**Background**

Regional land-survey offices map farmland, quarries and rivers from the air. Many sites have no strip to land on, and crews arrive alone in an estate car. A joint public tender will buy a fixed-wing survey drone that takes off and lands vertically, at about 600 a year.

**Goals**

- Wing span 2,100 mm; payload up to 1 kg.
- With the standard 600 g camera: take-off mass 6.5 kg and 82 minutes of flight.
- Cruise at about 20 m/s. Withstand 25 m/s, and 3 g in turns, gusts and landings.
- With 1 kg aboard, vertical thrust of at least 1.6 times the weight.
- One person readies it in ten minutes without tools.
- A damaged wing or tail is exchanged in the field without glue or solder.

**Constraints**

- The camera measures 90 x 70 x 80 mm, with a 54 mm lens that looks straight down.
- The offices keep their battery packs: 22.2 V, 16 Ah, 15C, 190 x 76 x 65 mm, 2.0 kg.
- No packed piece may exceed 1,200 x 500 mm in plan.
- Lens and belly stand at least 150 mm above the ground, because of stubble.
- A hand control cuts power to every propeller motor, whatever the flight computer does. It sits at least 200 mm from any propeller disc.
- Use in dry weather, up to 40 °C.
- The tender's ceiling is 7,000 euros for each aircraft, without camera and battery. Processes and suppliers are the bidder's choice.

# The design

**What the brief loads**

I design for 8.2 kg: my estimate of 7.8 kg with the standard camera, plus 0.4 kg for the full payload. That is 80 N in hover. At 3 g each half wing lifts 121 N. At 25 m/s the air's dynamic pressure is 0.5 × 1.225 × 25² = 383 Pa, which sizes the control surfaces.

**Hovering and cruising with one airframe**

| Choice | Option | At the brief's limits | Verdict |
|---|---|---|---|
| Lift | Three 38 N rotors, two of them tilting | 114 / 80 = 1.4 times the weight | fails 1.6 |
| | Four fixed 38 N rotors and a nose propeller | 152 / 80 = 1.9 | taken |
| Booms | Fixed | 765 between hubs + 57 motor = 822 mm packed | over 500 |
| | Folding along the wing | about 435 mm | taken |
| Wing | One piece | 2,100 mm | over 1,200 |
| | Two halves on tubes | 1,048 mm with spar | taken |
| Skin | Carbon lay-up | hours of handwork on each aircraft | against the price |
| | Moulded foam on carbon tubes | minutes | taken |

The lift motors stand idle in cruise, but nothing has to tilt. Their hubs are 836 mm apart across the aircraft. The front pair stands on 14 mm spacers, so its tips pass the nose propeller's disc by about 20 mm; without spacers it would be 14.

**A wing that lifts and is lifted**

The area is 0.585 m². With a lift coefficient of 1.2, stall at 7.8 kg comes at √(2 × 76.5 / (1.225 × 0.585 × 1.2)) = 13.3 m/s, below the 20 m/s cruise.

Carbon spars of 14 and 12 mm slide into 16 and 14 mm cross tubes. At the root joint, 105 N acts 0.44 m out: 46 N·m. The main spar sees 46,000 × 7 / 1,395 = 231 MPa. Full rotor thrust gives less there: 76 N × 0.287 m = 22 N·m. A nylon saddle on both spars carries each boom.

I count on foam of 150 g/l. It is heavy, so I core it out to skins of 3.4 mm (4 mm on the fuselage) and 3.6 mm webs. Sheet 2 mm thick closes the wings' undersides.

**Folds that lock themselves**

Each arm turns 85 degrees outboard on a 3 mm pin. A sprung plunger drops in as the arm comes straight. The motor's reaction of 0.74 N·m acts on it at about 15 mm, so it bears 50 N, or 7 MPa in shear. A disc spring holds the arm at other angles. Leads pass through the fold in nylon bushes.

**What each axis needs and has**

| Axis | Needs | Has |
|---|---|---|
| Lift rotor | 20 N, about 0.39 N·m in hover | 38 N; 0.74 N·m peak, about 0.4 lasting |
| Aileron | 8.1 N × 29 mm = 0.23 N·m | 0.37 × 16.5 / 17 = 0.36 |
| Elevator half | 4.3 N × 25 mm = 0.11 N·m | 0.37, direct |
| Rudder | 5.0 N × 32 mm = 0.16 N·m | 0.37 × 16 / 17 = 0.35 |

The cruise motor gives 1.75 N·m and 57 N at its peak. Every propeller motor drives directly and runs in two ball bearings. One type of servo serves all five surfaces.

**Joints for bare hands**

Wings, tailplane halves and tail cone slide on tubes. Seven spring-steel hooks snap in and are freed by a finger. D-sub connectors in the wing ribs and tail frames mate on the same stroke. A tailplane's peg stands above the chord, so a half can't go on upside down.

**206 amperes from the given pack**

Four lift motors at 31 A, the cruise motor at 79 A and the servo regulator at 3 A make 206 A. The pack gives 16 × 15 = 240 A, through a 300 A connector under the hatch. Each wing draws 62 A through paired contacts good for 80 A. The arming switch works transistors ahead of all five controllers. Servos and autopilot branch off before them, so they outlive a motor stop.

The leads to the wings and the autopilot run along the payload bay's walls. Arm leads keep 15 mm of slack in the boom for the fold.

**Materials and processes at 600 a year**

| Pieces | Material | Process | What it asks |
|---|---|---|---|
| Shells, wings, tail, hatches | foam | bead moulding | 1 degree of draft; hollows open to one side |
| Wing panels | foam sheet | die-cutting | flat; each shape serves both wings, turned over |
| Joint ribs, frames, servo holders | ABS | injection moulding | thin, even walls |
| Legs, saddles, nose mount, horns | PA6-GF30 | injection moulding | ribs instead of bulk |
| Inner box | plywood | laser cutting | tabs and slots |
| Battery floor | PC | routing | drilled inside corners |
| Forks, tongues, motor mounts | aluminium 6061-T6 | milling, turning | cross holes in jigs |
| Propeller adaptor, nut | aluminium 6061-T6 | turning | round forms |
| Motor and propeller plates | aluminium 6061-T6 | laser cutting | flat |
| Hooks | stainless spring steel 301 | laser cutting, bending | one bend |
| Push rods | stainless steel 304 | cutting, threading | straight |
| Boards | FR4 | etching, soldering | |

Motors, controllers, propellers, servos, avionics, tubes, hinges, ball links and latches are bought.

**From inner box to aircraft**

The plywood box is built and wired first. It goes into the right shell with the nose ring and tail leg; the left shell closes over them, and the front legs enter from below. Cross tubes, cruise motor, ribs and tail frame follow. The wings, with their booms screwed on, and the tail are built apart and plugged on.

The cruise motor draws back into the battery bay and out of its hatch. Elevator servos drop out of the cone's belly. The camera rides on a floor held by four screws.

**Check against the brief**

| Target | Verdict |
|---|---|
| Span 2,100 mm | met |
| 1 kg payload | met once the floor's drawing sets its face grain fore and aft: at 3 g the two front floor screws carry 11 N each, and the floor sees about 11 MPa where it is narrowest; plywood bears 30 or more along the grain, but only about 10 across it |
| 6.5 kg with camera | missed: about 7.8 kg, to be weighed |
| 82 minutes | missed: about 63, to be flown |
| Cruise 20 m/s | to be tested |
| 25 m/s and 3 g | to be tested; first the spar's 231 MPa needs its maker's limit, and the legs a sum for 240 N on landing |
| Thrust 1.6 times weight | met by estimate: 1.9, or about 1.7 in air at 40 °C; mass and thrust must be measured |
| Ten minutes, no tools | no tools needed; time to be tested |
| Field exchange | met for wings, tailplane halves and tail cone |
| Camera and pack | met: both fit; the camera's bay is 180 x 150 x 110 mm, and the pack has 191 mm between its stops and an 82 mm wide hatch opening |
| Packed 1,200 x 500 mm | met: 1,048 x 435 at most, propellers parked along the wing |
| 150 mm clearance | met: 171 under the leg beam, 184 under the lens; an upright nose propeller clears only 55, so stubble calls for a way to stop it level, not in the model yet |
| Hand cut-off | met: 260 mm in plan from the nearest disc |
| 40 °C, dry | to be tested; air enters at the nose and leaves round the lens |
| 7,000 euros | not costed; moulded foam, one servo type and shared hooks, mounts and wing panels serve it, but parts, tooling and labour must be summed before a bid |

The foam is the main cause of both misses. A lighter grade is the first remedy, and its thin skins would need new load tests. Three other points stay open:

- The root ribs and battery floor need a load test at full rotor thrust.
- The airspeed sensor under the left wing reads low, by an estimated 6 to 19 per cent, and must be calibrated in flight.
- The aircraft balances an estimated 100 mm behind the leading edge. The rotors' middle is at 92.5, so the rear pair works slightly harder: about 0.40 N·m at full payload, which is all that its motors are expected to hold for long. Long hovers need a heat test, and larger motors if these overheat.

design.py (build123d, millimetres) builds the pieces and their assembly, and ends with product, the parts list, where each made piece names the folder of its shop programs. Its other words: bodies: what moves as one, the first standing still; joins: how the copies of a body hold; joints: a tree, each at 0 in the pose drawn; stops: copies that meet at the end of a range; loops: pins that close a linkage; cables: drawn only; order: each copy with the way it comes from, and how far; show: about six seconds of the product at work; carries: the load of its use; yearly: how many are made in a year; spec: the ratings, loads, sizes and flows of such a product; drives: what moves each axis; tools: tool points with their payload; balances: it walks, flies, swims or balances. Part 1 of 5:

FILE: design.py
"""Survey quadplane of 2100 mm span: foam airframe, four lift rotors on folding booms, one nose propeller.

x runs to the right wing, y to the nose, z up. y = 0 is the wing's leading edge. side is 1 on the right, -1 on the left.
"""

import math
from functools import cache

from build123d import *


SIDES = (1, -1)
DRAFT = 1  # degrees, on moulded faces
PLAY = 0.1  # glue line and slip fit
SKIN, HULL_SKIN, WEB, PANEL = 3.4, 4, 3.6, 2  # skins; that of the fuselage; ribs; sheet that closes the wings' undersides

# Fuselage. Rows: y, half width, belly, top, fullness above and below (0.5 round, 1 nearly square)
NOSE_Y, TAIL_Y = 265, -935
BELLY, TOP = 180, 336
THRUST_Z = 258  # the nose propeller clears the ground by 55
JOINT_Y, FRAME_DEPTH = -606, 8  # the tail cone comes off here
FUSELAGE_ROWS = [
    (NOSE_Y, 27, THRUST_Z - 27, THRUST_Z + 27, 0.52, 0.52), (255, 37, 221, 297, 0.55, 0.55), (230, 52, 205, 313, 0.62, 0.62),
    (187, 69, 191, 327, 0.72, 0.75), (132, 81, 183, 333, 0.8, 0.88), (73, 88, 181, 335, 0.84, 0.97),
    (10, 92, BELLY, TOP, 0.86, 1), (-120, 92, BELLY, TOP, 0.9, 1), (-250, 90, BELLY, TOP, 0.9, 1),
    (-315, 84, 185, 335, 0.88, 0.95), (-400, 74, 200, 333, 0.86, 0.86), (-505, 62, 220, 330, 0.82, 0.8),
    (JOINT_Y + FRAME_DEPTH, 52, 236, 326, 0.8, 0.76)]
CONE_ROWS = [
    (JOINT_Y - FRAME_DEPTH, 51.5, 236.5, 325.5, 0.8, 0.76), (-700, 43, 251, 321, 0.78, 0.74), (-800, 39, 261, 316, 0.78, 0.74),
    (-885, 39, 266, 312, 0.78, 0.74), (-915, 37, 269, 310, 0.74, 0.7), (TAIL_Y, 32, 274, 307, 0.66, 0.66)]

# Wing: flat-bottomed section of 12 per cent, heights from its underside
WING_Z = 295
HALF_SPAN, CHORD, THICK, TIP_CHORD = 1050, 295, 35.4, 252
NOSE_HEIGHT, FLAT, EDGE = 8, 0.04, 3  # leading edge above the underside; share of the chord at which that turns flat; thickness of trailing edges
WING_PARTING = [(0, NOSE_HEIGHT), (-130, 2)]  # y and height of the wing's widest line
ROOT_X, RIB_DEPTH = 131.5, 12.5  # joint plane; each rib of a pair
TIP_ROWS = [(936, 0, 31), (957, -2, 30), (978, -8, 29), (997, -17, 27), (1012, -29, 25), (1025, -45, 22), (1034, -63, 19),
            (1040, -83, 16), (1044, -105, 13), (1047, -130, 10), (1049, -158, 7), (HALF_SPAN, -186, 4)]  # x, leading edge, thickness
FAIRING_ROWS = [(50, 46, -328, 2.0, 16), (80, 34, -318, 1.1, 9), (91, 20, -307, 0.8, 5), (98, 9, -301, 0.6, 2.5),
                (107, 3, -297, 0.3, 1), (ROOT_X - RIB_DEPTH, 0, -CHORD, 0, 0)]  # x, leading edge, trailing edge, rise, drop
AILERON_X, AILERON_END = 568, 933
AILERON_Y, AILERON_Z, AILERON_SWEEP = -220, 7.5, 1.8  # hinge line at the inner end; degrees
AILERON_HINGES = (47, 173, 299)  # along the hinge line
WING_BAYS = [[(151, -17), (399, -17), (399, -271), (151, -271)],  # inboard and outboard of the boom
             [(436, -17), (950, -17), (985, -29), (1010, -50), (1010, -228), (941, -232), (941, -201), (560, -213), (560, -262), (436, -270)]]
WING_RIBS, PANEL_LAP = (225, 299, 500, 562, 680, 741, 804, 867, 943), 4

# Tailplane and fin: symmetric sections
TAIL_Z, TAIL_ROOT_X, TAIL_NOSE_Y, TAIL_THICK = 288, 49.5, -740, 20
TAIL_TIP_ROWS = [(245, -763, 16), (262, -766, 15.5), (278, -771, 15), (293, -778, 14), (306, -788, 13), (316, -801, 12),
                 (322, -817, 10.5), (326, -835, 9), (328, -854, 7), (329, -874, 5), (330, -895, 3.5)]  # x, leading edge, thickness
ELEVATOR_Y, ELEVATOR_X, ELEVATOR_END, ELEVATOR_HINGES = -884, 66, 285, (131, 220)
FIN_ROOT_Z, FIN_NOSE_Y, FIN_THICK, FIN_TIP_TAIL_Y = 302, -652, 25, -884
FIN_ROWS = [(326, FIN_NOSE_Y, FIN_THICK), (340, -661, 24.6), (370, -672, 23.6), (470, -698, 20), (525, -714, 17), (548, -726, 14.5),
            (562, -746, 11), (568, -772, 7), (570, -805, 4)]  # z, leading edge, thickness
RUDDER_Y, RUDDER_Z, RUDDER_END, RUDDER_HINGES = -850, 330, 544, (26, 107, 188)
TAILPLANE_BAY, TAILPLANE_RIBS = [(67, -750), (245, -770), (280, -781), (300, -802), (300, -876), (72, -876), (67, -868)], (131, 220)
FIN_BAY, FIN_RIB_Z = [(-662, 308), (-662, 326), (-682, 370), (-708, 470), (-724, 525), (-738, 544), (-826, 544), (-843, 510), (-843, 308)], 437
TAILPLANE_COVER = [(40, -745), (245, -768), (280, -778), (304, -800), (304, -890), (40, -890)]  # in the underside
FIN_COVER = [(-659, 295), (-659, 326), (-679, 370), (-704, 470), (-720, 525), (-735, 548), (-840, 548), (-856, 532), (-856, 295)]  # in the right flank
HINGE_GAP, END_GAP = 0.6, 1  # between a control surface and what carries it

# Booms and rotors
BOOM_X, BOOM_Z, BOOM = 418, WING_Z - 2, 20
FRONT_HUB_Y, REAR_HUB_Y = 290, -475
FRONT_FOLD_Y, REAR_FOLD_Y = 2, -CHORD - 2  # ends of the centre boom
LIFT_PROP_D, LIFT_PROP_ANGLE = 432, 30
CRUISE_PROP_D, CRUISE_PROP_ANGLE = 406, 23

SPAR_Y, SPAR_Z = (-85, -165), (18, 17)  # main and rear, heights in the wing
SPAR_D, CROSS_D, SPAR_ENDS, SPAR_ROOT_X = (14, 12), (16, 14), (880, BOOM_X + 14), 2
TAIL_TUBE_Z, TAIL_SOCKET, TAIL_TUBE = 286, (16, 120), (14, 250)  # diameter, length
TAIL_SPAR_Y, TAIL_SPAR_D, TAIL_SPAR_END, TAIL_JOINER_D = -792, 8, 230, 10
FIN_SPAR_Y, FIN_SPAR_D, FIN_SPAR_Z = -810, 6, (282, 502)

# Bays and inner box
PLY, TRAY_PLY, BOX_X = 3, 2, 78  # box; trays of the avionics; outer face of the side panels
FLOOR_Z, BATTERY_FLOOR_Z, TRAY_Z, GNSS_TRAY_Z = 191, 199, 255, 289  # undersides
BAY_FRONT, BAY_REAR, BAY_TOP = -75, -255, 310  # payload bay, 180 x 150 x 110
BOX_OUTLINE = [(92, 220), (92, 285), (70, 300), (-66, 300), (-66, BAY_TOP), (BAY_REAR - 9, BAY_TOP), (BAY_REAR - 9, FLOOR_Z), (30, FLOOR_Z), (62, 198)]
TUBE_RING = 3.6  # plywood round each cross tube
TRAY_X, TRAY_REAR, GNSS_TRAY_X, GNSS_TRAY_Y = 55, -404, 60, (-403, -357)
BATTERY, BATTERY_Y, BATTERY_STRAP_Y = (76, 190, 65), 55, (24, 105)
BATTERY_REAR, BATTERY_FRONT = (BATTERY_Y + k * BATTERY[1] / 2 for k in (-1, 1))
STOP_Y, STOP_Z, STOP_TENON = BATTERY_REAR - 0.5, (193, 220), 56  # face of the bar behind the battery; its bottom and top; the floor's tenon in it
CAMERA, CAMERA_Y, CAMERA_STRAP_X, LENS_D = (90, 70, 80), -124, 37, 54
BELLY_OPENING, FLOOR_GAP = 70, 1  # half width; the payload floor and its cover come out through it, with this gap all round
LEDGE, FLOOR_SCREW, T_NUT = (8, 17), (59, 9), (4.2, 10)  # depth of a ledge, and of its lugs; the screws from the middle and from each former; barrel and flange of their nuts
STRAP, PAD, PAD_RADIUS, RELIEF_D = (12, 1.2), 2, 6, 4.4
TABS = {"former": ((210, 235), (270, 295)), "battery": ((10, 38),), "stop": ((203, 215),)}  # from, to
AUTOPILOT, AUTOPILOT_Y, RADIO_X, RADIO_Y, TRAY_HOLE_Y = (50, 82, 17), -310, 41, -328, -380
SERVO_RAIL = (40, 8, -28)  # in the autopilot's top: length, width, from its middle
RADIO, RECEIVER, REGULATOR, CRUISE_ESC, ESC_EARS = (24, 50, 12), (20, 38, 9), (33, 55, 13), (72, 36, 12), 22
GEAR_Y, GEAR_THICK, GEAR_TRACK, GEAR_BEAM_Z, GEAR_KNEE_Z = -19, 2.4, 175, 171, 186  # feet from the middle; underside of the cross beam; where each leg meets its cheek
GEAR_CHEEK, LEG_WIDTH, LEG_RIB, RIB_THICK, FOOT = (20, 222), (40, 16), (34, 12), 2.6, (38, 28, 11)  # cheek: width at its top, top; blade and rib at root and foot; sole and its corners
TAIL_LEG_Y, TAIL_LEG_ROOT_Z, TAIL_FOOT_Y, TAIL_LEG_RIB = (-412, -442), 232, -458, (24, 10)
PEGS = [(199, 205), (-280, 193), (-491, 315), (-590, 311)]  # y, z
CONE_PEGS = [(-624, 310), (-916, 290)]
PEG_D, PEG_LENGTH = 8, 5
SINK_Y, SINK_Z, SINK = 51, 256, (58, 30)  # heat sink of the cruise controller, in the left flank
SWITCH_Y, SWITCH_Z = -52, 266  # arming switch in the right flank, under the wing and far from the rotors
HULL_BLOCKS = [  # foam left standing in a fuselage shell: y from and to, z from and to, inner face
    (236, 270, 170, 350, 0), (192, 206, 170, 350, 0),  # nose, and round the nose mount
    (-23, 200, 305, 350, 0), (-400, -10, 317, 350, 0), (-424, -398, 314, 350, 0),  # sills of the hatches
    (133, 147, 302, 350, 0), (-227, -213, 314, 350, 0),  # under their magnets
    (BATTERY_FRONT + 1, BATTERY_FRONT + 11, 170, STOP_Z[1], 0), (BATTERY_FRONT - 5, BATTERY_FRONT + 2, 170, BATTERY_FLOOR_Z + 1, 0),  # stop ahead of the battery; under its floor
    *((y - 3, y + 3, 170, 350, BOX_X - 1) for y in (-258, -72, 7)),  # behind the side panels
    (-410, -385, 250, 260, 48), (-408, -360, 284, 296, 54),  # ledges of the trays
    (-449, -407, 170, TAIL_LEG_ROOT_Z + 4.5, 0), (-493, -488, 170, 350, 0), (-500, -490, 273, 299, 0), (-610, -590, 170, 350, 0),  # tail leg; bulkheads and bed of the tail tube
    (-287, -273, 170, 200, 0), (-498, -484, 308, 350, 0), (-597, -583, 304, 350, 0)]  # round the pegs
CONE_BLOCKS = [(-621, -600, 170, 350, 0), (-631, -617, 303, 350, 0), (-734, -730, 170, 350, 0), (-738, -726, 274, 298, 0),  # as in the fuselage
               (-816, -784, 170, 350, 0), (-940, -852, 170, 350, 0), (-860, -731, 170, 350, 33)]  # round the tailplane's joiner, the servos and the root ribs
FAIRING_BAYS = [[(-24, 299), (-24, 315), (-69, 315), (-69, 299)], [(-98, 299), (-98, 315), (-153, 315), (-153, 299)],
                [(-177, 299), (-177, 315), (-192, 315), (-248, 304), (-248, 299)]]
PANEL_WINDOWS = {0: [(-244, -170, 208, 296), (-160, -86, 208, 294)], -1: [(-62, 8, 228, 290)],  # in both side panels, the left and the right: y and z, from and to
                 1: [(-16, 60, 222, 288)]}
FORMER_WINDOW, WALL_LEAD_X = 69, 66.5  # the harness runs along the bay's walls

# Hatches and top plate
PLATE_Y, PLATE, PLATE_SEAT_Z, PLATE_CROWN_Z = -40, (128, 45), 328, 343
BATTERY_HATCH = [(0, -17), (54, -16), (54, 120), (50, 183), (0, 185)]  # right half
PAYLOAD_HATCH = [(0, -63), (56, -64), (56, -310), (50, -412), (0, -414)]
BATTERY_SEAT_Z, PAYLOAD_SEAT_Z = 310, 322
MAGNET, MAGNET_AT = (6, 3), ((45, 140), (50.5, -220))  # well away from the compass
HATCH_TONGUE = (30, 2.5, 3.5)  # it catches under the foam at the payload hatch's rear end: width, reach, thickness
LATCH, LATCH_Y, LATCH_Z, BOLT_D, BOLT_Z, BOLT_TRAVEL = (15, 24, 10), (3, -83), 332, 4, 338.4, 5
LATCH_COVER = (30, 28)
INLET, INLET_Y = (25, 17), 256  # triangular air inlet on the nose
AERIAL_LENGTH, PLATE_WALL = 190, 1.5
SMA, SMA_FLAT, SMA_MATING, SMA_NUT = (6.35, 11.4), 2.75, 6, (8, 1.7)  # SMA bulkhead socket: 1/4-36 barrel and its length; its flat; depth of the plug; nut

# Cruise drive
FIREWALL_Y, FIREWALL_THICK, FIREWALL_HOLE = 197, 4, 54  # the motor draws back through it into the battery bay
MOTOR_PLATE, MOTOR_PLATE_ARM, MOTOR_PLATE_SCREWS = (38, 2.5), 10, (27, 21)  # hub and thickness
FIREWALL_OUTLINE = [(0, 39), (27, 35), (44, 14), (44, -14), (27, -35), (0, -39)]  # right half
CRUISE_MOTOR, CRUISE_PCD, CRUISE_SHAFT = (50, 52), 30, 6  # 4120 outrunner
ADAPTOR_FLANGE, ADAPTOR_D, ADAPTOR_SEAT, ADAPTOR_LENGTH, ADAPTOR_THREAD = (38, 3), 24, 41, 77, 8
ADAPTOR_BORE, ADAPTOR_THREAD_END = (19, 35), 50
CRUISE_HUB, PROP_NUT, NUT_FLAT_Z = (26, 13), (20, 14, 13), 4  # nut: flange, length, across flats

# Servos and linkages, in a frame on the hinge line: x along it, y forward, z into the foam
SERVO, SERVO_SPLINE, SERVO_OFFSET = (31.1, 28.5, 13), 4, 7.5  # envelope; spline above the case; its axis from the middle
SERVO_EARS = (40, 2, 10)  # length, thickness, below the spline's end
SERVO_ARM, LINK, FIN_LID = 17, 78, 11  # arm radius; between ball centres; the rudder's hinge line to its servo lid's outer face
HOLDER, HOLDER_X, HOLDER_SCREWS, LID = (40, 48, 14.7), -13.3, (-26, -7.1, 17.2), 1.5
HORN_THICK, HORN_FOOT, HORN_REACH = 2, (8, 36, 7), 9  # foot: from, to, depth
AILERON_LINK, RUDDER_LINK, RUDDER_SKIN = 72, 52, 7  # along the hinge line; the rudder's half thickness at its horn
HINGE, HINGE_NOTCH = (4.4, 22, 2.4), 6  # hinge point: width and knuckle, reach, thickness of its shanks
STUD, STUD_Y, STUD_SLOT = (3, 20), (-10, -30), (4.6, 3.05)  # two studs carry the elevator's root and turn it; their slots in the horn, at the floor
TANG = (24, 6, 28, 2)  # of the elevator horn: reach into the foam, from and to behind the hinge, thickness
BALL, BALL_SHANK, ROD_D, ROD_SETBACK, ROD_THREAD = 5, 16, 2, 8, 12  # ball links: shank and rod end so far from each ball's centre

# Wiring bay, connectors and latch hooks
WIRING_X, WIRING_Y, WIRING_Z = 353, -125, 16.5
TUB, TUB_SCREWS, WIRE_WAY, ROOT_WAY = (102, 50, 20.5), (47.7, 21.7), 24, 36  # the cable way widens behind the connectors
WING_BOARD, WING_BOARD_HOLES, WING_BOARD_Z = (54, 42, 1.6), (5, 17), 15.5
POWER_BOARD, POWER_BOARD_HOLES, POWER_BOARD_AT, STANDOFF = (104, 62, 2), (47.5, 24), (22, 255), 8
BOARD_RADIUS = 2
POWER_PLUGS = {"regulator": (-32, 31), "autopilot": (-36, -22), "switch": (-15, -22)}  # mouths, on the board
POWER_PADS = {"battery": ((26, 22.5), (10, 22.5)), "cruise": ((5, -24), (-3.5, -24)), "left wing": ((22, -24), (13.5, -24)), "right wing": ((39, -24), (30.5, -24))}  # soldered leads: plus, minus
WING_PLUGS = {"signals": (-27, 13), "can": (-2, 8), "servo": (-11, 16), "airspeed": (-11, -16)}
ARM_PLUG_Y, ARM_PLUG_PITCH = 8.5, 6  # on the wing board
WING_PADS = {"supply": ((-12.5, -7.4), (-12.5, -0.6)), "arm": tuple((22, ARM_PLUG_Y + k * ARM_PLUG_PITCH / 2) for k in (-1, 1))}  # plus, minus; the other arm's are mirrored
XT30 = (10.2, 5.2, 6, 5, 3)  # grip's width, height and length; pitch; lead
BATTERY_PLUG, BATTERY_PLUG_Y, BATTERY_LEAD = (28, 17, 28), 68, (8, 14)  # each half: width, height, length; where they meet; 6 AWG lead and its pitch
PLUG_PAD = (32, 60, 2)  # between that connector and the pack
MAIN_LEAD, ARM_LEAD = 5, 3  # 10 and 16 AWG
BATTERY_LEAD_HOLE, MAIN_LEAD_HOLE = 5.8, 3.5  # in the boards, for the bare cores
POWER_BULLET, POWER_BULLET_Y, ARM_BULLET = (8, 30), -16, (5.5, 11)  # sleeves of the bullet connectors: diameter, length
VOLTS, LIFT_AMPS, CRUISE_AMPS, REGULATOR_AMPS = 22.2, 31, 79, 3  # peak currents
DSUB_WING, DSUB_TAIL, DSUB_GAP, TAIL_PLUG_Z = 47.04, 25, 3.35, 261  # IEC 60807: screw spacing of shells B and E; flange from the joint
DSUB_BACK, DSUB_BOSS, DSUB_POWER = (5.7, 10.7, 4.5), 5, 12.3  # rear shell: shorter than the spacing by, height, depth; boss of each screw; middle of each pair of power contacts
AIRSPEED_AT, AIRSPEED_LEAD_X = (680, -172), 674  # under a rib of the left wing, outboard of the rotors' wake
HOOK, HOOK_SCREWS, HOOK_ROOT, HOOK_LEVEL = (14, 0.5), 4, 3.5, 4.2  # width, thickness; screws from its middle, and from its end and its bend; its height over the ribs
HOOK_BEND, HOOK_PRELOAD, HOOK_TAB, HOOK_BOSS = (5, 2.5), 2.3, 12, 4.6  # angle, radius; degrees that it is bent further; finger tab beyond the catch; width of each screw's boss
CATCH, TOOTH, HOOK_WINDOW = 25, (7, 10, 1.8), (7.6, 7.2)  # the catch from the joint; width, length and height of its tooth; width and length of the window that takes it
KEEPER_WALL, KEEPER_FLOOR, KEEPER_FLARE = 1.6, 1.4, (0.6, 2.2)  # the floor stops the hook; the mouth is wider and higher by so much
WING_HOOKS, TAIL_HOOK_Y, TAIL_PEG, FRAME_PEG, DOWEL = (-135, -195), -822, (-856, 3.2), (26, 306), 3.8  # the tailplane's peg stands above its chord, so it fits one way up only
PAD_DRAFT, SHELL_WALL = 0.6, 1.3  # degrees; wall of ribs and frames
WING_PAD_Z, TAIL_PAD_Z, FRAME_PAD_Z = -0.7, -10.6, 235.3
CUP_WALL, PILOT, PILOT_DEPTH, PLUG_BOSS = 1.7, 1.7, 6, 2.5  # wall of the elevators' couplings; pilot hole of a 2.2 tapping screw; bosses behind the tail connectors

# Boom saddle, folds and motor mounts
NOTCH_Y = -228  # the boom shows through the wing from here back
SADDLE_Y, SADDLE_SCREWS, SADDLE_WALL, SADDLE_BOSS = (-52, -213), (-60, -205), 2.5, (8, 8)
FORK, FORK_NOSE, FORK_SLOT, FORK_SLOT_RADIUS, FORK_WALL_X, FORK_FLOOR = (25, 30, 20), 5, 13, 4.2, -9, 4.9
FORK_SPIGOT, FORK_BORE, SPIGOT_BORE, FORK_WEB = (17.9, 30), 10, 15, 2  # both spigots are hollow
PIVOT, PIVOT_D, PIVOT_BOSS, FOLD, LOCK_Y = (7.5, 9), 3, 4, 85, 23
PLUNGER_THREAD, PLUNGER_PIN, PLUNGER_STROKE = (6, 0.75), (3, 3.5), 4  # indexing plunger: its pin's diameter, and reach into the tongue
DISC_SPRING, DISC_SEAT = (8, 3.2, 0.5, 0.7), (14, 0.5, 1.5)  # DIN 2093: outside, bore, thickness, free height; step in the tongue: cutter, depth, offset
COLLAR, TONGUE_SPIGOT, TONGUE_BORE = (22, 4), (17.9, 22), 9
FORK_BUSH, TONGUE_BUSH = (FORK_BORE, FORK_WEB + FORK_FLOOR), (TONGUE_BORE, 29)  # nylon, for the leads, right up to the mouths of the bores: diameter, length
FORK_SCREWS, ARM_DOWEL, ARM_DOWEL_Y = (11, 25), (2, 4), 10  # M2 screws into the spigot, from the boom's end; dowels that clock the arm, from its end
ARM_START, ARM_SHORT = FORK[1] + 0.5 + COLLAR[1], 12  # the arm tube begins at the collar and ends short of the motor's axis
MOUNT_D, MOUNT_Z, MOUNT_THICK, MOUNT_HOLE, LEAD_SLOT = 46, 10.5, 2.5, 10, (13, 7)
CLAMP_Y, CLAMP_WIDTH, CLAMP_LUG, CLAMP_Z, CLAMP_SCREWS, SLIT = (-16, -32), 25, 12, (-11.5, -18), (-20.5, -27.5), 2.5
CLAMP_SCREW_Z, MOUNT_KEY_Y = -14.5, -24  # the tip of an M2 screw in the collar stands in a hole of the arm, and clocks the mount
MOTOR_SPACER = (6, 3.2, 14)  # the front motors stand on spacers, which lift their tips 20 clear of the nose propeller's
GROMMET = (1, 0.4)  # its flange and its bead stand so far round the slot
LIFT_MOTOR, LIFT_PCD, LIFT_SHAFT, LEAD_SLOT_Y = (57, 30), 25, 4, 16.5  # 5008 outrunner
LIFT_HUB, PROP_SCREWS, PROP_PLATE = (22, 4), 12, (20, 2)
LIFT_ESC, LIFT_ESC_Y, ESC_SCREWS = (17.8, 56), -70, (3, 22)  # screws: stagger along the arm, degrees round it


# ---------------------------------------------------------------- outer forms

def along(rows, at):
    """The row whose first number is at, on curves that pass through the given rows and never overshoot them."""
    rates = [[(v - u) / (b[0] - a[0]) for u, v in zip(a, b)] for a, b in zip(rows, rows[1:])]
    slopes = [rates[0], *([2 * p * q / (p + q) if p * q > 0 else 0 for p, q in zip(a, b)] for a, b in zip(rates, rates[1:])), rates[-1]]
    k = next((k for k in range(len(rates)) if (at - rows[k][0]) * (at - rows[k + 1][0]) <= 0), len(rates) - 1)
    h = rows[k + 1][0] - rows[k][0]
    t = (at - rows[k][0]) / h
    return [(1 + 2 * t) * (1 - t) ** 2 * a + t * (1 - t) ** 2 * h * p + t * t * (3 - 2 * t) * b + t * t * (t - 1) * h * q
            for a, b, p, q in zip(rows[k], rows[k + 1], slopes[k], slopes[k + 1])]


def evenly(rows, count):
    """So many rows at even steps along the outline: a loft through uneven sections bulges."""
    run = [0]
    for a, b in zip(rows, rows[1:]):
        run.append(run[-1] + math.hypot(b[0] - a[0], max(abs(v - u) for u, v in zip(a[1:], b[1:]))))
    table = [(s, *row) for s, row in zip(run, rows)]
    return [rows[0], *(along(table, run[-1] * k / (count - 1))[1:] for k in range(1, count - 1)), rows[-1]]


def hull_section(y, half, belly, top, upper, lower, whole=False):
    """The right half of the fuselage's outline at y, or all of it. Keel and crown lean 1.5 degrees, as draft."""
    mid, lean = (belly + top) / 2, math.tan(math.radians(1.5)) * half
    edges = []
    for side in SIDES if whole else (1,):
        for end, full in ((top, upper), (belly, lower)):
            high, drop = end - mid, math.copysign(lean, end - mid)
            poles = [(0, high), (0.62 * full, high - 0.62 * full * drop), (full, high - full * drop),
                     (1, full * (high - drop)), (1, 0.62 * full * high), (1, 0)]
            edges.append(Edge.make_bezier(*[(side * half * u, y, mid + v) for u, v in poles]))
    return Wire(edges if whole else [*edges, Edge.make_line((0, y, belly), (0, y, top))])


def wing_section(x, nose, tail, thick, floor=0, nose_z=NOSE_HEIGHT, edge=EDGE):
    """Flat-bottomed aerofoil at x, from y = nose back to y = tail, its underside at z = floor."""
    def at(share, z):
        return x, nose + share * (tail - nose), floor + z
    high = nose_z - floor
    return Wire([
        Edge.make_bezier(at(0, high), at(0, high + 0.38 * thick), at(0.18, 1.42 * thick), at(0.55, 1.085 * thick), at(1, edge)),
        Edge.make_line(at(1, edge), at(1, 0)),
        Edge.make_line(at(1, 0), at(FLAT, 0)),
        Edge.make_bezier(at(FLAT, 0), at(0.35 * FLAT, 0), at(0, 0.25 * high), at(0, high))])


def tail_section(x, nose, thick, tail=TAIL_Y, edge=EDGE, half=0):
    """Symmetric aerofoil at x, about z = 0; half is 1 or -1 for the part above or below its chord."""
    poles = [(0, 0), (0, 0.38 * thick), (0.22, 0.71 * thick), (0.6, 0.46 * thick), (1, edge / 2)]
    flanks = [Edge.make_bezier(*[(x, nose + share * (tail - nose), way * z) for share, z in poles]) for way in ((half,) if half else SIDES)]
    if half:
        return Wire([*flanks, Edge.make_line((x, tail, half * edge / 2), (x, tail, 0)), Edge.make_line((x, tail, 0), (x, nose, 0))])
    return Wire([*flanks, Edge.make_line((x, tail, -edge / 2), (x, tail, edge / 2))])


def trailing_edge(x):
    """Straight as far as the boom, then swept forward."""
    return -CHORD + (CHORD - TIP_CHORD) * max(x - BOOM_X, 0) / (HALF_SPAN - BOOM_X)


@cache
def hull():
    """Right half of the fuselage, nose to tail joint."""
    return Solid.make_loft([hull_section(*row) for row in evenly(FUSELAGE_ROWS, 32)])


def inside(rows, skin=SKIN):
    """The hollow of a right-hand shell with these rows, a little past the centre plane; its flat flank is left a little thicker."""
    return Pos(-1, 0, 0) * Solid.make_loft([hull_section(y, half - skin + 0.6, belly + skin, top - skin, upper, lower) for y, half, belly, top, upper, lower in rows])


@cache
def hull_inside():
    return inside(evenly(FUSELAGE_ROWS, 32), HULL_SKIN)


@cache
def fairing():
    """The stub that blends the right wing into the fuselage."""
    sections = [wing_section(x, nose, tail, THICK + rise + 0.87 * drop, WING_Z - drop, WING_Z + NOSE_HEIGHT, EDGE + drop + 2 * rise)
                for x, nose, tail, rise, drop in evenly(FAIRING_ROWS, 12)]
    return Solid.make_loft(sections)


@cache
def cone():
    """Right half of the tail cone."""
    return Solid.make_loft([hull_section(*row) for row in evenly(CONE_ROWS, 22)])


@cache
def wing_form():
    """Right wing: straight centre panel, tapered outer panel, rounded tip."""
    (_, front_z), (knee_y, knee_z) = WING_PARTING
    tip = [wing_section(x, nose, trailing_edge(x), thick, 0, max(knee_z, front_z + (knee_z - front_z) * nose / knee_y))
           for x, nose, thick in evenly(TIP_ROWS, 16)]
    root, kink = (wing_section(x, 0, -CHORD, THICK) for x in (ROOT_X, BOOM_X))
    with BuildPart() as form:
        add(Solid.make_loft([root, kink, tip[0]], ruled=True))
        add(Solid.make_loft(tip))
    return form.part


@cache
def tailplane_form(half=0):
    """Right tailplane, about z = 0; half is 1 for its upper half."""
    tip = [tail_section(*row, half=half) for row in evenly(TAIL_TIP_ROWS, 14)]
    with BuildPart() as form:
        add(Solid.make_loft([tail_section(TAIL_ROOT_X, TAIL_NOSE_Y, TAIL_THICK, half=half), tip[0]], ruled=True))
        add(Solid.make_loft(tip))
    return form.part


UPRIGHT = Plane((0, 0, 0), x_dir=(0, 0, 1), z_dir=(-1, 0, 0))  # stands a tail section up as a fin's


@cache
def fin_form(half=0):
    """Fin and rudder, with the straight root that stands in the tail cone; half is 1 for its right half."""
    foot, tip = FIN_ROWS[0][0], FIN_ROWS[-1][0]
    sections = [UPRIGHT * tail_section(z, nose, thick, TAIL_Y + (FIN_TIP_TAIL_Y - TAIL_Y) * (z - foot) / (tip - foot), half=-half)
                for z, nose, thick in evenly(FIN_ROWS, 22)]
    with BuildPart() as form:
        add(Solid.make_loft([UPRIGHT * tail_section(FIN_ROOT_Z - 2, FIN_NOSE_Y, FIN_THICK, half=-half), sections[0]], ruled=True))
        add(Solid.make_loft(sections))
    return form.part


def blade(rows, hand):
    """One blade along +x of a propeller that turns about z. Rows: radius, leading edge, trailing edge, pitch angle, thickness."""
    sections = []
    for radius, lead, trail, angle, thick in rows:
        slope = math.tan(math.radians(angle))
        front, back = (Vector(radius, hand * y, (y - (lead + trail) / 2) * slope) for y in (lead, trail))
        up = Vector(0, -hand * slope, 1).normalized() * thick
        sections.append(Wire([Edge.make_bezier(front, front + up * bulge, back + (front - back) * 0.5 + up * bulge, back) for bulge in (1, -0.33)]))
    return Solid.make_loft(sections)


# ---------------------------------------------------------------- sketches and frames that several pieces share

SLOPE = math.tan(math.radians(DRAFT))
ON_Y = Plane((0, 0, 0), x_dir=(1, 0, 0), z_dir=(0, -1, 0))  # x and z, seen from behind


def outline(plane, points, radius=0):
    """A polygon on the plane, its corners rounded."""
    with BuildSketch(plane) as sketch:
        Polygon(*points, align=None)
        if radius:
            fillet(sketch.vertices(), radius)
    return sketch.sketch


def window(plane, u0, u1, v0, v1, radius=0):
    """A rectangle on the plane, by its limits."""
    return outline(plane, [(u0, v0), (u1, v0), (u1, v1), (u0, v1)], radius)


def discs(plane, diameter, *centres):
    with BuildSketch(plane) as sketch:
        with Locations(*centres):
            Circle(diameter / 2)
    return sketch.sketch


def both_halves(points):
    """A whole outline from its right half, which begins and ends on the centre line."""
    return [*points, *((-u, v) for u, v in points[-2:0:-1])]


def drafted(sketch, length, angle=DRAFT):
    """The sketch drawn out along its normal, or back if length is negative. It narrows by the angle; a pocket widens, by a negative one."""
    solids = []
    for face in sketch.faces():
        way = face.normal_at() * math.copysign(1, length)
        prism = Solid.extrude(face, way * abs(length))
        walls = [wall for wall in prism.faces() if abs(wall.normal_at().dot(way)) < 0.5]
        solids.append(prism.draft(walls, Plane(face.center(), z_dir=way), angle))
    return Part(solids)


def side_pocket(points, depth, radius=3):
    """A pocket in a right-hand shell, from the centre plane out to its floor at x = depth; points are y and z."""
    return drafted(outline(Plane.YZ.offset(depth), points, radius), -depth - 1, -DRAFT)


def corners(u0, u1, v0, v1):
    return [(u0, v0), (u1, v0), (u1, v1), (u0, v1)]


def top_recess(points, seat):
    """A recess in the top of a right-hand shell; points are x and y. Its floor falls toward the centre plane by the draft."""
    width = max(x for x, _ in points)
    floor = Plane((0, 0, seat - width * SLOPE), x_dir=(1, 0, SLOPE), z_dir=(-SLOPE, 0, 1))
    return Solid.extrude(outline(floor, [(x or -2, y) for x, y in points]).face(), (0, 0, 90))


class Hinge:
    """The frame of a control surface: x along its hinge line, y forward, z into the foam from the side that the linkage is on."""

    def __init__(self, origin, axis, forward, inward, lid=0):
        self.origin, self.axis, self.forward, self.inward = (Vector(v) for v in (origin, axis, forward, inward))
        self.holder_z = LID - lid  # lid: how far the servo lid's outer face lies from the hinge line
        self.servo_z = self.holder_z + SERVO[2] / 2  # the servo lies on its side on the lid

    def point(self, x=0, y=0, z=0):
        return self.origin + self.axis * x + self.forward * y + self.inward * z

    def level(self, x=0, y=0, z=0):
        """For what is the same fore and aft."""
        return Plane(self.point(x, y, z), x_dir=self.axis, z_dir=self.inward)

    def ahead(self, x=0, y=0, z=0):
        """For what is the same inside and out."""
        return Plane(self.point(x, y, z), x_dir=self.axis, z_dir=self.axis.cross(self.forward))

    def across(self, x=0, y=0, z=0):
        """For what is the same on both flanks."""
        return Plane(self.point(x, y, z), x_dir=self.forward.cross(self.inward), z_dir=self.inward)


def aileron_hinge(side=1, height=0):
    sin, cos = math.sin(math.radians(AILERON_SWEEP)), math.cos(math.radians(AILERON_SWEEP))
    return Hinge((side * AILERON_X, AILERON_Y, height + AILERON_Z), (side * cos, sin, 0), (-side * sin, cos, 0), (0, 0, 1), AILERON_Z)


def elevator_hinge(side=1, height=0):
    return Hinge((0, ELEVATOR_Y, height), (side, 0, 0), (0, 1, 0), (0, 0, 1))


RUDDER_HINGE = Hinge((0, RUDDER_Y, RUDDER_Z), (0, 0, 1), (0, 1, 0), (1, 0, 0), FIN_LID)
HOLDER_Y = LINK + SERVO_OFFSET


def hinge_slots(hinge, stations):
    """Slots for hinge points, open to the linkage's side, and notches right through for their knuckles."""
    width, reach, thick = HINGE
    with BuildPart() as slots:
        for x in stations:
            add(drafted(window(hinge.level(x, 0, thick / 2), -width / 2, width / 2, -reach - 0.3, reach + 0.3), -20, -DRAFT))
            add(drafted(window(hinge.level(x, 0, 14), -width / 2 - PLAY, width / 2 + PLAY, -HINGE_NOTCH, HINGE_NOTCH), -30, -DRAFT))
    return slots.part


def standing(sketch):
    """Foam that a core leaves standing: from its free face, the sketch, it widens toward the skin."""
    return drafted(sketch, 100, -0.6)


def hinge_blocks(hinge, stations, z):
    width, reach, _ = HINGE
    return [standing(window(hinge.level(x, 0, z), -width / 2 - WEB, width / 2 + WEB, -reach - WEB, reach + WEB)) for x in stations]


def collar(plane, length, width):
    """The wall round a holder or tub, with a ledge for its floor."""
    with BuildSketch(plane) as ring_:
        Rectangle(length + 2 * WEB, width + 2 * WEB)
        Rectangle(length - 6, width - 6, mode=Mode.SUBTRACT)
    return standing(ring_.sketch)


def less(room, blocks):
    """A room, less the foam that stays in it."""
    with BuildPart() as left:
        add(room)
        for block in blocks:
            add(block, mode=Mode.SUBTRACT)
    return left.part


def shell_blocks(rows):
    return [standing(window(Plane.YZ.offset(x or -2), y0, y1, z0, z1)) for y0, y1, z0, z1, x in rows]


def holder_pocket(hinge, x):
    length, width, depth = HOLDER
    floor = hinge.level(x + HOLDER_X, HOLDER_Y, hinge.holder_z + depth)
    return drafted(window(floor, -length / 2 - PLAY, length / 2 + PLAY, -width / 2 - PLAY, width / 2 + PLAY, 2), -22, -DRAFT)


def horn_slot(hinge, x, skin):
    first, last, depth = HORN_FOOT
    return drafted(window(hinge.across(x, 0, depth - skin), -HORN_THICK - 0.02, 0.02, -last - 0.2, -first + 0.2)
                   if hinge.axis.cross(hinge.forward).dot(hinge.inward) > 0 else
                   window(hinge.across(x, 0, depth - skin), -0.02, HORN_THICK + 0.02, -last - 0.2, -first + 0.2), -14, -DRAFT)


def surface_blank(hinge, start, end, travel):
    """All that a control surface is cut from: its nose is bevelled to swing so far, its ends are drafted both ways."""
    bevel, high = math.tan(math.radians(travel + 3)), 16
    nose = Plane(hinge.point(start), x_dir=hinge.forward, z_dir=hinge.forward.cross(hinge.inward))
    ends = Plane(hinge.point(), x_dir=hinge.axis, z_dir=hinge.axis.cross(hinge.inward))
    lean = high * SLOPE
    with BuildPart() as blank:
        extrude(outline(nose, [(-HINGE_GAP, 0), (-HINGE_GAP - high * bevel, high), (-120, high), (-120, -high), (-HINGE_GAP - high * bevel, -high)]), 600, both=True)
        extrude(outline(ends, [(start, 0), (start + lean, high), (end - lean, high), (end, 0), (end - lean, -high), (start + lean, -high)]),
                200, both=True, mode=Mode.INTERSECT)
    return blank.part


def surface_cutout(hinge, start, end):
    """The room that a tail surface swings in, drafted both ways from the middle."""
    sketch = window(hinge.level(), start, end, *((-120, HINGE_GAP) if hinge.level().y_dir.dot(hinge.forward) > 0 else (-HINGE_GAP, 120)))
    with BuildPart() as cutout:
        for way in SIDES:
            add(drafted(sketch, way * 20, -DRAFT))
    return cutout.part


def spar_groove(plane, diameter, length, depth=25):
    """A round-bottomed channel for a tube on the plane's normal, open toward the plane's -y."""
    radius = diameter / 2 + PLAY / 2
    flank, mouth = (radius * math.cos(math.radians(DRAFT)), radius * math.sin(math.radians(DRAFT))), radius + depth * SLOPE
    with BuildPart() as groove:
        with BuildSketch(plane):
            with BuildLine():
                ThreePointArc(flank, (0, radius), (-flank[0], flank[1]))
                Polyline(flank, (mouth, -depth), (-mouth, -depth), (-flank[0], flank[1]))
            make_face()
        extrude(amount=length + 2)
        split(bisect_by=Plane(plane.from_local_coords((0, 0, length + 0.5)), z_dir=plane.z_dir + plane.y_dir * 2 * SLOPE), keep=Keep.BOTTOM)
    return groove.part


def handed(part, side):
    """The right-hand part, or its mirror image."""
    if side > 0:
        return part
    with BuildPart() as left:
        add(part)
        mirror(about=Plane.YZ, mode=Mode.REPLACE)
    return left.part


# ---------------------------------------------------------------- fuselage: moulded foam

def peg_sockets(centres):
    return drafted(discs(Plane.YZ.offset(PEG_LENGTH + 1), PEG_D - 0.8, *centres), -PEG_LENGTH - 2, -5)


def pegs(centres):
    return drafted(discs(Plane.YZ, PEG_D, *centres), -PEG_LENGTH, 5)


def plug_boss_room(way):
    """For the bosses behind a frame of the tail joint: way is 1 in the fuselage and -1 in the cone."""
    return side_pocket(corners(*sorted((JOINT_Y, JOINT_Y + way * (FRAME_DEPTH + PLUG_BOSS + 1))), TAIL_PLUG_Z - 5.7, TAIL_PLUG_Z + 5.7), DSUB_TAIL / 2 + 4, 0)


def tail_leg_line(z):
    """y of the tail leg's rib at this height."""
    return TAIL_FOOT_Y + (sum(TAIL_LEG_Y) / 2 - TAIL_FOOT_Y) * z / TAIL_LEG_ROOT_Z


def flank_openings(side):
    """What the cavity of a fuselage shell's mould sinks from outside, drawn on the right: the notch that a front leg goes up through, and the ways to screws and switch.."""
    half = LEG_RIB[0] / 2 + 0.3
    notch = drafted(window(Plane.YZ.offset(INNER_X - RIB_THICK - 1), GEAR_Y - half, GEAR_Y + half, BELLY - 10, FLOOR_Z + 1), 30, -DRAFT)
    holes = [(17, [(SWITCH_Y, SWITCH_Z)]), (6.5, POWER_BOARD_POSTS)] if side > 0 else [(6, [(SINK_Y, SINK_Z + k * ESC_EARS) for k in SIDES])]
    return [notch, *(drafted(discs(Plane.YZ.offset(BOX_X), d, *centres), 16, -DRAFT) for d, centres in holes)]


@cache
def fuselage_rooms(side):
    """All that the core of a fuselage shell's mould forms, drawn on the right. Inside."""
    front, motor_end = FIREWALL_Y + FIREWALL_THICK, FIREWALL_Y + CRUISE_MOTOR[1]
    tongue_width, tongue_reach, tongue_thick = HATCH_TONGUE
    with BuildPart() as rooms:
        add(less(hull_inside(), shell_blocks(HULL_BLOCKS)))
        add([side_pocket(bay, ROOT_X - RIB_DEPTH - HULL_SKIN, 1.5) for bay in FAIRING_BAYS])
        add(side_pocket(BOX_OUTLINE, BOX_X, 2))
        add(side_pocket(corners(50, BATTERY_FRONT + 0.3, BATTERY_FLOOR_Z, BATTERY_FLOOR_Z + 10), BATTERY[0] / 2 + 1, 0))
        # the motor's room, its way back into the battery bay, and the slot that traps the nose mount
        with BuildSketch(Plane.XY.offset(THRUST_Z)):
            Polygon((0, front - 1), (32, front - 1), (29, motor_end), (23, motor_end + 9), (15, motor_end + 10), (15, NOSE_Y + 1), (0, NOSE_Y + 1), align=None)
        revolve(axis=Axis((0, 0, THRUST_Z), (0, 1, 0)))
        add(side_pocket(corners(170, FIREWALL_Y + 1, THRUST_Z - FIREWALL_HOLE / 2 - 0.5, THRUST_Z + FIREWALL_HOLE / 2 + 0.5), 33.5, 0))
        slab = side_pocket(corners(FIREWALL_Y - 0.05, front + 0.05, THRUST_Z - 45, THRUST_Z + 45), 45, 0)
        add(slab & Solid.extrude(outline(ON_Y.offset(-front - 2), [(x * 1.003, THRUST_Z + z * 1.003) for x, z in both_halves(FIREWALL_OUTLINE)]).face(), (0, -8, 0)))
        add(top_recess([(0, INLET_Y + 0.4), (INLET[0] / 2, INLET_Y), (0, INLET_Y - INLET[1] - 1)], THRUST_Z + 12))
        # hatch openings and seats, top plate's seat
        add(top_recess([(0, -15), (41, -14), (41, 183.8), (0, 185.4)], BATTERY_SEAT_Z - 18))
        add(top_recess(BATTERY_HATCH, BATTERY_SEAT_Z))
        add(top_recess([(0, -69), (47, -70), (47, -300), (39, -402), (0, -403)], PAYLOAD_SEAT_Z - 18))
        add(top_recess(PAYLOAD_HATCH, PAYLOAD_SEAT_Z))
        add(side_pocket(corners(PAYLOAD_HATCH[-1][1] - tongue_reach - 1, -400, PAYLOAD_SEAT_Z - 1.2, PAYLOAD_SEAT_Z + tongue_thick + PLAY), tongue_width / 2 + 1, 0))
        add(top_recess([(0, -10), (40, -12), (PLATE[0] / 2 + 0.5, PLATE_Y + PLATE[1] / 2 + 0.3), (PLATE[0] / 2 + 0.5, PLATE_Y - PLATE[1] / 2 - 0.3), (40, -68), (0, -70)], PLATE_SEAT_Z))
        for (x, y), seat in zip(MAGNET_AT, (BATTERY_SEAT_Z, PAYLOAD_SEAT_Z)):
            add(drafted(window(Plane.YZ.offset(x + MAGNET[0] / 2), y - MAGNET[0] / 2, y + MAGNET[0] / 2, seat - MAGNET[1], seat + 1), -12, -DRAFT))
        add(top_recess([(0, PLATE_Y + 8), (8, PLATE_Y + 5), (8, PLATE_Y - 5), (0, PLATE_Y - 8)], BATTERY_SEAT_Z - 18))  # aerial lead
        # cross tubes, their plywood rings and the wing's cable way
        for y, z, d in zip(SPAR_Y, SPAR_Z, CROSS_D):
            add(drafted(discs(Plane.YZ.offset(BOX_X), d + 2 * TUBE_RING + 0.4, (y, WING_Z + z)), -BOX_X - 1, -DRAFT))
            add(drafted(discs(Plane.YZ.offset(ROOT_X - RIB_DEPTH + 1), d + PLAY, (y, WING_Z + z)), -50, -0.6))
        add(side_pocket(corners(WIRING_Y - ROOT_WAY / 2, WIRING_Y + ROOT_WAY / 2, WING_Z + WIRING_Z - 6, WING_Z + WIRING_Z + 4), ROOT_X - RIB_DEPTH + 1))
        # belly: opening of the payload floor, and slots for the legs
        add(side_pocket(corners(BAY_REAR + 1, BAY_FRONT - 1, BELLY - 10, FLOOR_Z + 3), BELLY_OPENING, 0))
        add(drafted(window(Plane.YZ.offset(INNER_X), GEAR_Y - GEAR_THICK / 2, GEAR_Y + GEAR_THICK / 2, BELLY - 10, FLOOR_Z + 3), -INNER_X - 1, -0.6))
        for half, low in ((GEAR_THICK / 2, FLOOR_Z), (TAIL_LEG_RIB[0] / 2 + PLAY, TAIL_LEG_ROOT_Z - GEAR_THICK - PLAY)):
            add(side_pocket(corners(TAIL_LEG_Y[1] - 2, TAIL_LEG_Y[0] + PLAY, low, TAIL_LEG_ROOT_Z + PLAY), half, 0))
        add(side_pocket([(tail_leg_line(z) + k * (RIB_THICK + PLAY) / 2, z) for k, z in ((-1, FLOOR_Z), (1, FLOOR_Z), (1, TAIL_LEG_ROOT_Z - 1), (-1, TAIL_LEG_ROOT_Z - 1))], TAIL_LEG_RIB[0] / 2 + PLAY, 0))
        # seats of the trays, the tail's cable way and tube
        add(side_pocket(corners(TRAY_REAR - 0.5, BAY_REAR, TRAY_Z, BAY_TOP + 1), TRAY_X + PLAY, 0))
        add(side_pocket(corners(GNSS_TRAY_Y[0] - PLAY, GNSS_TRAY_Y[1] + PLAY, GNSS_TRAY_Z, GNSS_TRAY_Z + TRAY_PLY + PLAY), GNSS_TRAY_X + PLAY, 0))
        add(side_pocket(corners(JOINT_Y, -480, TAIL_PLUG_Z - 6, TAIL_PLUG_Z + 10), 11))
        add(plug_boss_room(1))
        extrude(discs(ON_Y.offset(-JOINT_Y), TAIL_SOCKET[0] + PLAY, (0, TAIL_TUBE_Z)), -TAIL_SOCKET[1] - 0.5)
        if side < 0:
            add(side_pocket(corners(SINK_Y - SINK[0] / 2 - 0.5, SINK_Y + SINK[0] / 2 + 0.5, SINK_Z - SINK[1] / 2 - 0.5, SINK_Z + SINK[1] / 2 + 0.5), 100, 1))
            add(peg_sockets(PEGS))
    return rooms.part


def end_trim(y, way):
    """What is taken off a shell's square end at y to draft it; way points out of the shell."""
    return Solid.extrude(outline(Plane.XY.offset(BELLY - 20), [(-2, y + way * 0.01), (70, y - way * 0.7), (70, y + way * 5), (-2, y + way * 5)]).face(), (0, 0, 200))


def make_fuselage_shell(side):
    with BuildPart() as shell:
        add(hull())
        add(fairing())
        add([end_trim(NOSE_Y, 1), end_trim(JOINT_Y + FRAME_DEPTH, -1)], mode=Mode.SUBTRACT)
        add(fuselage_rooms(side), mode=Mode.SUBTRACT)
        add(flank_openings(side), mode=Mode.SUBTRACT)
        if side > 0:
            add(pegs(PEGS))
    return handed(shell.part, side)


def hatch_plan(points, seat, inset):
    with BuildSketch(Plane.XY.offset(seat)) as plan:
        Polygon(*both_halves(points), align=None)
        offset(amount=-inset, kind=Kind.INTERSECTION)
    return plan.sketch


@cache
def hatch_hollow(k):
    """Under the right half of the battery hatch (0) or the payload hatch (1): all but its rim, its spine and the bosses of latch and magnet."""
    points, seat = ((BATTERY_HATCH, BATTERY_SEAT_Z), (PAYLOAD_HATCH, PAYLOAD_SEAT_Z))[k]
    (x, y), under = MAGNET_AT[k], Plane.XY.offset(seat - 2)
    latch = window(Plane.XY.offset(LATCH_Z - SKIN), -2, LATCH[0] / 2 + WEB, LATCH_Y[k] - LATCH[1] / 2 - 6, LATCH_Y[k] + LATCH[1] / 2 + 6)
    return less(hull_inside() & drafted(hatch_plan(points, seat - 1, WEB + 0.4), 40),
                [standing(sketch) for sketch in (window(under, -2, WEB / 2, -500, 300), window(under, x - 6, x + 12, y - 6, y + 6), latch)])


def make_hatch(k, points, seat):
    """The piece of the fuselage's top that fills a recess, with pockets for its latch and magnets."""
    (x, y), (width, reach, thick), end = MAGNET_AT[k], HATCH_TONGUE, points[-1][1]
    with BuildPart() as hatch:
        add(hull())
        add(drafted(hatch_plan(points, seat, 0.4), 40), mode=Mode.INTERSECT)
        add(hatch_hollow(k), mode=Mode.SUBTRACT)
        mirror(about=Plane.YZ)
        if k:
            add(drafted(window(Plane.XY.offset(seat), -width / 2, width / 2, end - reach, end + 3, 2), thick))
        add(drafted(window(Plane.XY.offset(LATCH_Z), -LATCH[0] / 2, LATCH[0] / 2, LATCH_Y[k] - LATCH[1] / 2, LATCH_Y[k] + LATCH[1] / 2), 10, -DRAFT), mode=Mode.SUBTRACT)
        add(drafted(discs(Plane.XY.offset(seat + MAGNET[1]), MAGNET[0] + PLAY, (x, y), (-x, y)), -5, -DRAFT), mode=Mode.SUBTRACT)
    return hatch.part

def make_battery_hatch():
    return make_hatch(0, BATTERY_HATCH, BATTERY_SEAT_Z)


def make_payload_hatch():
    return make_hatch(1, PAYLOAD_HATCH, PAYLOAD_SEAT_Z)


FLOOR_HALF, FLOOR_Y = BELLY_OPENING - FLOOR_GAP, (BAY_REAR + 1 + FLOOR_GAP, BAY_FRONT - 1 - FLOOR_GAP)
FLOOR_POSTS = [(k * FLOOR_SCREW[0], y) for y in (BAY_FRONT - FLOOR_SCREW[1], BAY_REAR + FLOOR_SCREW[1]) for k in SIDES]


@cache
def belly_cover_rooms():
    """Its hollow, the lens window, which lets the cooling air out, and the key's ways to the floor's screws."""
    top = Plane.XY.offset(FLOOR_Z + 1)
    with BuildPart() as rooms:
        add(hull_inside())
        add(drafted(window(top, -2, FLOOR_HALF - SKIN - 0.3, FLOOR_Y[0] + SKIN + 0.3, FLOOR_Y[1] - SKIN - 0.3), -14), mode=Mode.INTERSECT)
        split(bisect_by=Plane.YZ)
        mirror(about=Plane.YZ)
        add(drafted(discs(top, LENS_D + 10, (0, CAMERA_Y)), -14))
        add(drafted(discs(top, 6.5, *FLOOR_POSTS), -14))
    return rooms.part


def make_belly_cover():
    """It is glued under the payload floor, and closes the belly.."""
    with BuildPart() as cover:
        add(hull())
        add(drafted(window(Plane.XY.offset(FLOOR_Z), -FLOOR_HALF, FLOOR_HALF, *FLOOR_Y), -14), mode=Mode.INTERSECT)
        mirror(about=Plane.YZ)
        add(belly_cover_rooms(), mode=Mode.SUBTRACT)
    return cover.part


# ---------------------------------------------------------------- tail: moulded foam

def tail_rib_plan(way, inset=0, rear=TAIL_Y - 10, reach=0, lean=1, ahead=30):
    """Plan of a tailplane root rib, which narrows to its nose: way is -1 for the cone's and 1 for the tailplane's. reach carries it past the joint, ahead past the nose; lean drafts its rear end."""
    def at(depth, y):
        return TAIL_ROOT_X + way * depth, y
    full, nose = RIB_DEPTH - inset, 2.5 - inset
    with BuildSketch(Plane.XY.offset(-40)) as plan:
        with BuildLine():
            ThreePointArc(at(nose, TAIL_NOSE_Y + 2), at(full - 3.2, TAIL_NOSE_Y - 21), at(full, TAIL_NOSE_Y - 44))
            Polyline(at(full, TAIL_NOSE_Y - 44), at(full, rear), at(-reach, rear + lean * (full + reach) * SLOPE),
                     at(-reach, TAIL_NOSE_Y + ahead), at(nose, TAIL_NOSE_Y + ahead), at(nose, TAIL_NOSE_Y + 2))
        make_face()
    return Solid.extrude(plan.sketch.face(), (0, 0, 80))


def fin_foot():
    """What lies under the fin's root: its floor rises to both sides by the draft."""
    lift = 20 * SLOPE
    return Solid.extrude(outline(ON_Y.offset(600), [(0, FIN_ROOT_Z), (20, FIN_ROOT_Z + lift), (20, TAIL_Z), (-20, TAIL_Z), (-20, FIN_ROOT_Z + lift)]).face(), (0, -400, 0))


ELEVATOR_SERVO_X = TAIL_ROOT_X - RIB_DEPTH  # the end of its spline
RUDDER_LEAD_Y = RUDDER_Y + HOLDER_Y
SERVO_PLUG_Y = [ELEVATOR_Y + SERVO_OFFSET + k * SERVO_EARS[0] / 2 for k in (-1, 1)]  # the elevator servos drop out between these
SERVO_PLUG_X, SERVO_PLUG_Z = ELEVATOR_SERVO_X - SERVO_EARS[2] + 2, TAIL_Z - SERVO[2] / 2


@cache
def cone_rooms(side):
    """All that the core of a tail cone shell's mould forms, drawn on the right. Inside."""
    servo_y = ELEVATOR_Y + SERVO_OFFSET
    low, high = TAIL_Z - SERVO[2] / 2, TAIL_Z + SERVO[2] / 2
    with BuildPart() as rooms:
        add(less(inside(evenly(CONE_ROWS, 22)), shell_blocks(CONE_BLOCKS)))
        socket = Solid.extrude(Face(UPRIGHT * tail_section(FIN_ROOT_Z - 2, FIN_NOSE_Y + 0.2, FIN_THICK + 0.3, TAIL_Y - 1, EDGE + 0.2)), (0, 0, 35))
        add(socket - fin_foot())
        add(side_pocket([(JOINT_Y, TAIL_PLUG_Z - 6), (JOINT_Y, TAIL_PLUG_Z + 8), (-750, 274), (-845, 278), (-852, 292), (-866, 292), (-866, 274), (-790, 268), (-700, 260)], 13, 2))
        add(plug_boss_room(-1))
        extrude(discs(ON_Y.offset(-JOINT_Y), TAIL_TUBE[0] + PLAY, (0, TAIL_TUBE_Z)), TAIL_TUBE[1] - TAIL_SOCKET[1] + 2.5)
        extrude(discs(Plane.XY.offset(FIN_SPAR_Z[0]), FIN_SPAR_D + PLAY, (0, FIN_SPAR_Y)), 25)
        add(drafted(discs(Plane.YZ.offset(45), TAIL_JOINER_D + PLAY / 2, (TAIL_SPAR_Y, TAIL_Z)), -46, -0.6))
        # elevator servo: case, ears, and the hole for its driver's hub
        add(side_pocket(corners(servo_y - SERVO[1] / 2, servo_y + SERVO[1] / 2, low, high), ELEVATOR_SERVO_X - SERVO_SPLINE, 0))
        add(side_pocket(corners(servo_y - SERVO_EARS[0] / 2, servo_y + SERVO_EARS[0] / 2, low - 0.3, high + 0.3), ELEVATOR_SERVO_X - SERVO_EARS[2], 0))
        add(side_pocket(corners(SERVO_PLUG_Y[0] - PLAY, SERVO_PLUG_Y[1] + PLAY, SERVO_PLUG_Z - 30, SERVO_PLUG_Z + 0.05), SERVO_PLUG_X + PLAY, 0))
        add(drafted(discs(Plane.YZ.offset(42), 11, (ELEVATOR_Y, TAIL_Z)), -12, -DRAFT))
        if side < 0:
            add(peg_sockets(CONE_PEGS))
    return rooms.part


def make_cone_shell(side):
    stub = [Pos(0, 0, TAIL_Z) * tail_section(x, TAIL_NOSE_Y + grow * 6, TAIL_THICK + grow, TAIL_Y + 20) for x, grow in ((25, 4), (TAIL_ROOT_X, 0))]
    with BuildPart() as shell:
        add(cone())
        add(Solid.make_loft(stub, ruled=True))
        add(Pos(0, 0, TAIL_Z) * tail_rib_plan(-1, reach=10), mode=Mode.SUBTRACT)
        add([end_trim(JOINT_Y - FRAME_DEPTH, 1), end_trim(TAIL_Y, -1)], mode=Mode.SUBTRACT)
        add(cone_rooms(side), mode=Mode.SUBTRACT)
        if side > 0:
            add(pegs(CONE_PEGS))
    return handed(shell.part, side)


def make_servo_plug():
    """It closes the cone's belly under the elevator servos.."""
    with BuildPart() as plug:
        add(cone())
        add(drafted(window(Plane.XY.offset(SERVO_PLUG_Z), -SERVO_PLUG_X, SERVO_PLUG_X, *SERVO_PLUG_Y), -25), mode=Mode.INTERSECT)
        mirror(about=Plane.YZ)
    return plug.part


@cache
def fin_rooms(side):
    """All that is sunk from the centre plane into the fin (left) or its cover (right): bays, and the beds of spar, hinges and servo lead.."""
    face = Plane.YZ.offset(-2)
    blocks = [standing(window(face, FIN_SPAR_Y - 6, FIN_SPAR_Y + 6, TAIL_Z, FIN_SPAR_Z[1] + WEB)), standing(window(face, -900, -600, FIN_RIB_Z - WEB / 2, FIN_RIB_Z + WEB / 2)),
              collar(RUDDER_HINGE.level(RUDDER_LINK + HOLDER_X, HOLDER_Y, -2), *HOLDER[:2]), *hinge_blocks(RUDDER_HINGE, RUDDER_HINGES, -2)]
    with BuildPart() as rooms:
        add(less((Pos(-SKIN, 0, 0) * fin_form(1)) & drafted(outline(Plane.YZ.offset(-1), FIN_BAY), 15), blocks))
        add(spar_groove(Plane((0, FIN_SPAR_Y, FIN_ROOT_Z - 3), x_dir=(0, -1, 0), z_dir=(0, 0, 1)), FIN_SPAR_D, FIN_SPAR_Z[1] - FIN_ROOT_Z + 3, 2))
        add(hinge_slots(RUDDER_HINGE, RUDDER_HINGES))
        if side < 0:
            add(side_pocket(corners(RUDDER_LEAD_Y - 2, RUDDER_LEAD_Y + 2, FIN_ROOT_Z - 3, RUDDER_Z + RUDDER_LINK - 25), 5.5, 0))
    return handed(rooms.part, side)


def make_fin(cover=False):
    """The fin, hollowed from the right, or the cover that closes it. The servo's holder goes through the fin into the cover."""
    plan = outline(Plane.YZ, FIN_COVER)
    with BuildPart() as fin:
        add(fin_form())
        add(drafted(plan, 20, DRAFT if cover else -DRAFT), mode=Mode.INTERSECT if cover else Mode.SUBTRACT)
        add(fin_foot(), mode=Mode.SUBTRACT)
        add(surface_cutout(RUDDER_HINGE, -END_GAP, RUDDER_END - RUDDER_Z + END_GAP), mode=Mode.SUBTRACT)
        add(fin_rooms(1 if cover else -1), mode=Mode.SUBTRACT)
        add(holder_pocket(RUDDER_HINGE, RUDDER_LINK), mode=Mode.SUBTRACT)
    return fin.part


@cache
def rudder_rooms():
    return Part([*hinge_slots(RUDDER_HINGE, RUDDER_HINGES).solids(), *horn_slot(RUDDER_HINGE, RUDDER_LINK, RUDDER_SKIN).solids()])


def make_rudder():
    with BuildPart() as rudder:
        add(fin_form())
        add(surface_blank(RUDDER_HINGE, 0, RUDDER_END - RUDDER_Z, 25), mode=Mode.INTERSECT)
        add(rudder_rooms(), mode=Mode.SUBTRACT)
    return rudder.part


@cache
def tailplane_rooms(cover):
    """All that is sunk from the chord plane up into the tailplane, or down into its cover: bays, and the beds of spar and hinges.."""
    face, hinge = Plane.XY.offset(-2), elevator_hinge()
    blocks = [standing(window(face, 0, TAIL_SPAR_END + WEB, TAIL_SPAR_Y - 7.5, TAIL_SPAR_Y + 7.5)), *hinge_blocks(hinge, ELEVATOR_HINGES, -2),
              *(standing(window(face, x - WEB / 2, x + WEB / 2, TAIL_Y, TAIL_NOSE_Y)) for x in TAILPLANE_RIBS)]
    with BuildPart() as rooms:
        add(less((Pos(0, 0, -SKIN) * tailplane_form(1)) & drafted(outline(Plane.XY.offset(-1), TAILPLANE_BAY), 15), blocks))
        add(spar_groove(Plane.YZ.offset(TAIL_ROOT_X).shift_origin((TAIL_ROOT_X, TAIL_SPAR_Y, 0)), TAIL_SPAR_D, TAIL_SPAR_END - TAIL_ROOT_X, 2))
        add(hinge_slots(hinge, ELEVATOR_HINGES))
        if cover:
            mirror(about=Plane.XY, mode=Mode.REPLACE)
    return rooms.part


def make_tailplane(side, cover=False):
    """The tailplane, hollowed from below, or the cover that closes it."""
    rib = Pos(0, 0, 40) * tail_rib_plan(1, reach=10).faces().sort_by(Axis.Z)[0]
    with BuildPart() as tailplane:
        add(tailplane_form())
        add(drafted(outline(Plane.XY, TAILPLANE_COVER), -15, DRAFT if cover else -DRAFT), mode=Mode.INTERSECT if cover else Mode.SUBTRACT)
        for way in SIDES:  # root face, drafted both ways
            add(Solid.extrude(rib, (15 * SLOPE, 0, way * 15)), mode=Mode.SUBTRACT)
        add(surface_cutout(elevator_hinge(), 40, ELEVATOR_END + END_GAP), mode=Mode.SUBTRACT)
        add(surface_cutout(Hinge((0, ELEVATOR_Y + 8, 0), (1, 0, 0), (0, 1, 0), (0, 0, 1)), 40, ELEVATOR_X + END_GAP), mode=Mode.SUBTRACT)  # room for the horn
        add(tailplane_rooms(cover), mode=Mode.SUBTRACT)
    return handed(tailplane.part, side)


@cache
def elevator_rooms():
    reach, first, last, thick = TANG
    seat = drafted(window(Plane.XY.offset(thick / 2), ELEVATOR_X - 1, ELEVATOR_X + reach + 0.2, ELEVATOR_Y - last - 0.2, ELEVATOR_Y - first + 0.2), -10, -DRAFT)
    return Part([*hinge_slots(elevator_hinge(), ELEVATOR_HINGES).solids(), *seat.solids()])


def make_elevator(side):
    with BuildPart() as elevator:
        add(tailplane_form())
        add(surface_blank(elevator_hinge(), ELEVATOR_X, ELEVATOR_END, 20), mode=Mode.INTERSECT)
        add(elevator_rooms(), mode=Mode.SUBTRACT)
    return handed(elevator.part, side)


# ---------------------------------------------------------------- wings: moulded foam, heights from the underside

BOOM_TOP = BOOM_Z + BOOM / 2 - WING_Z
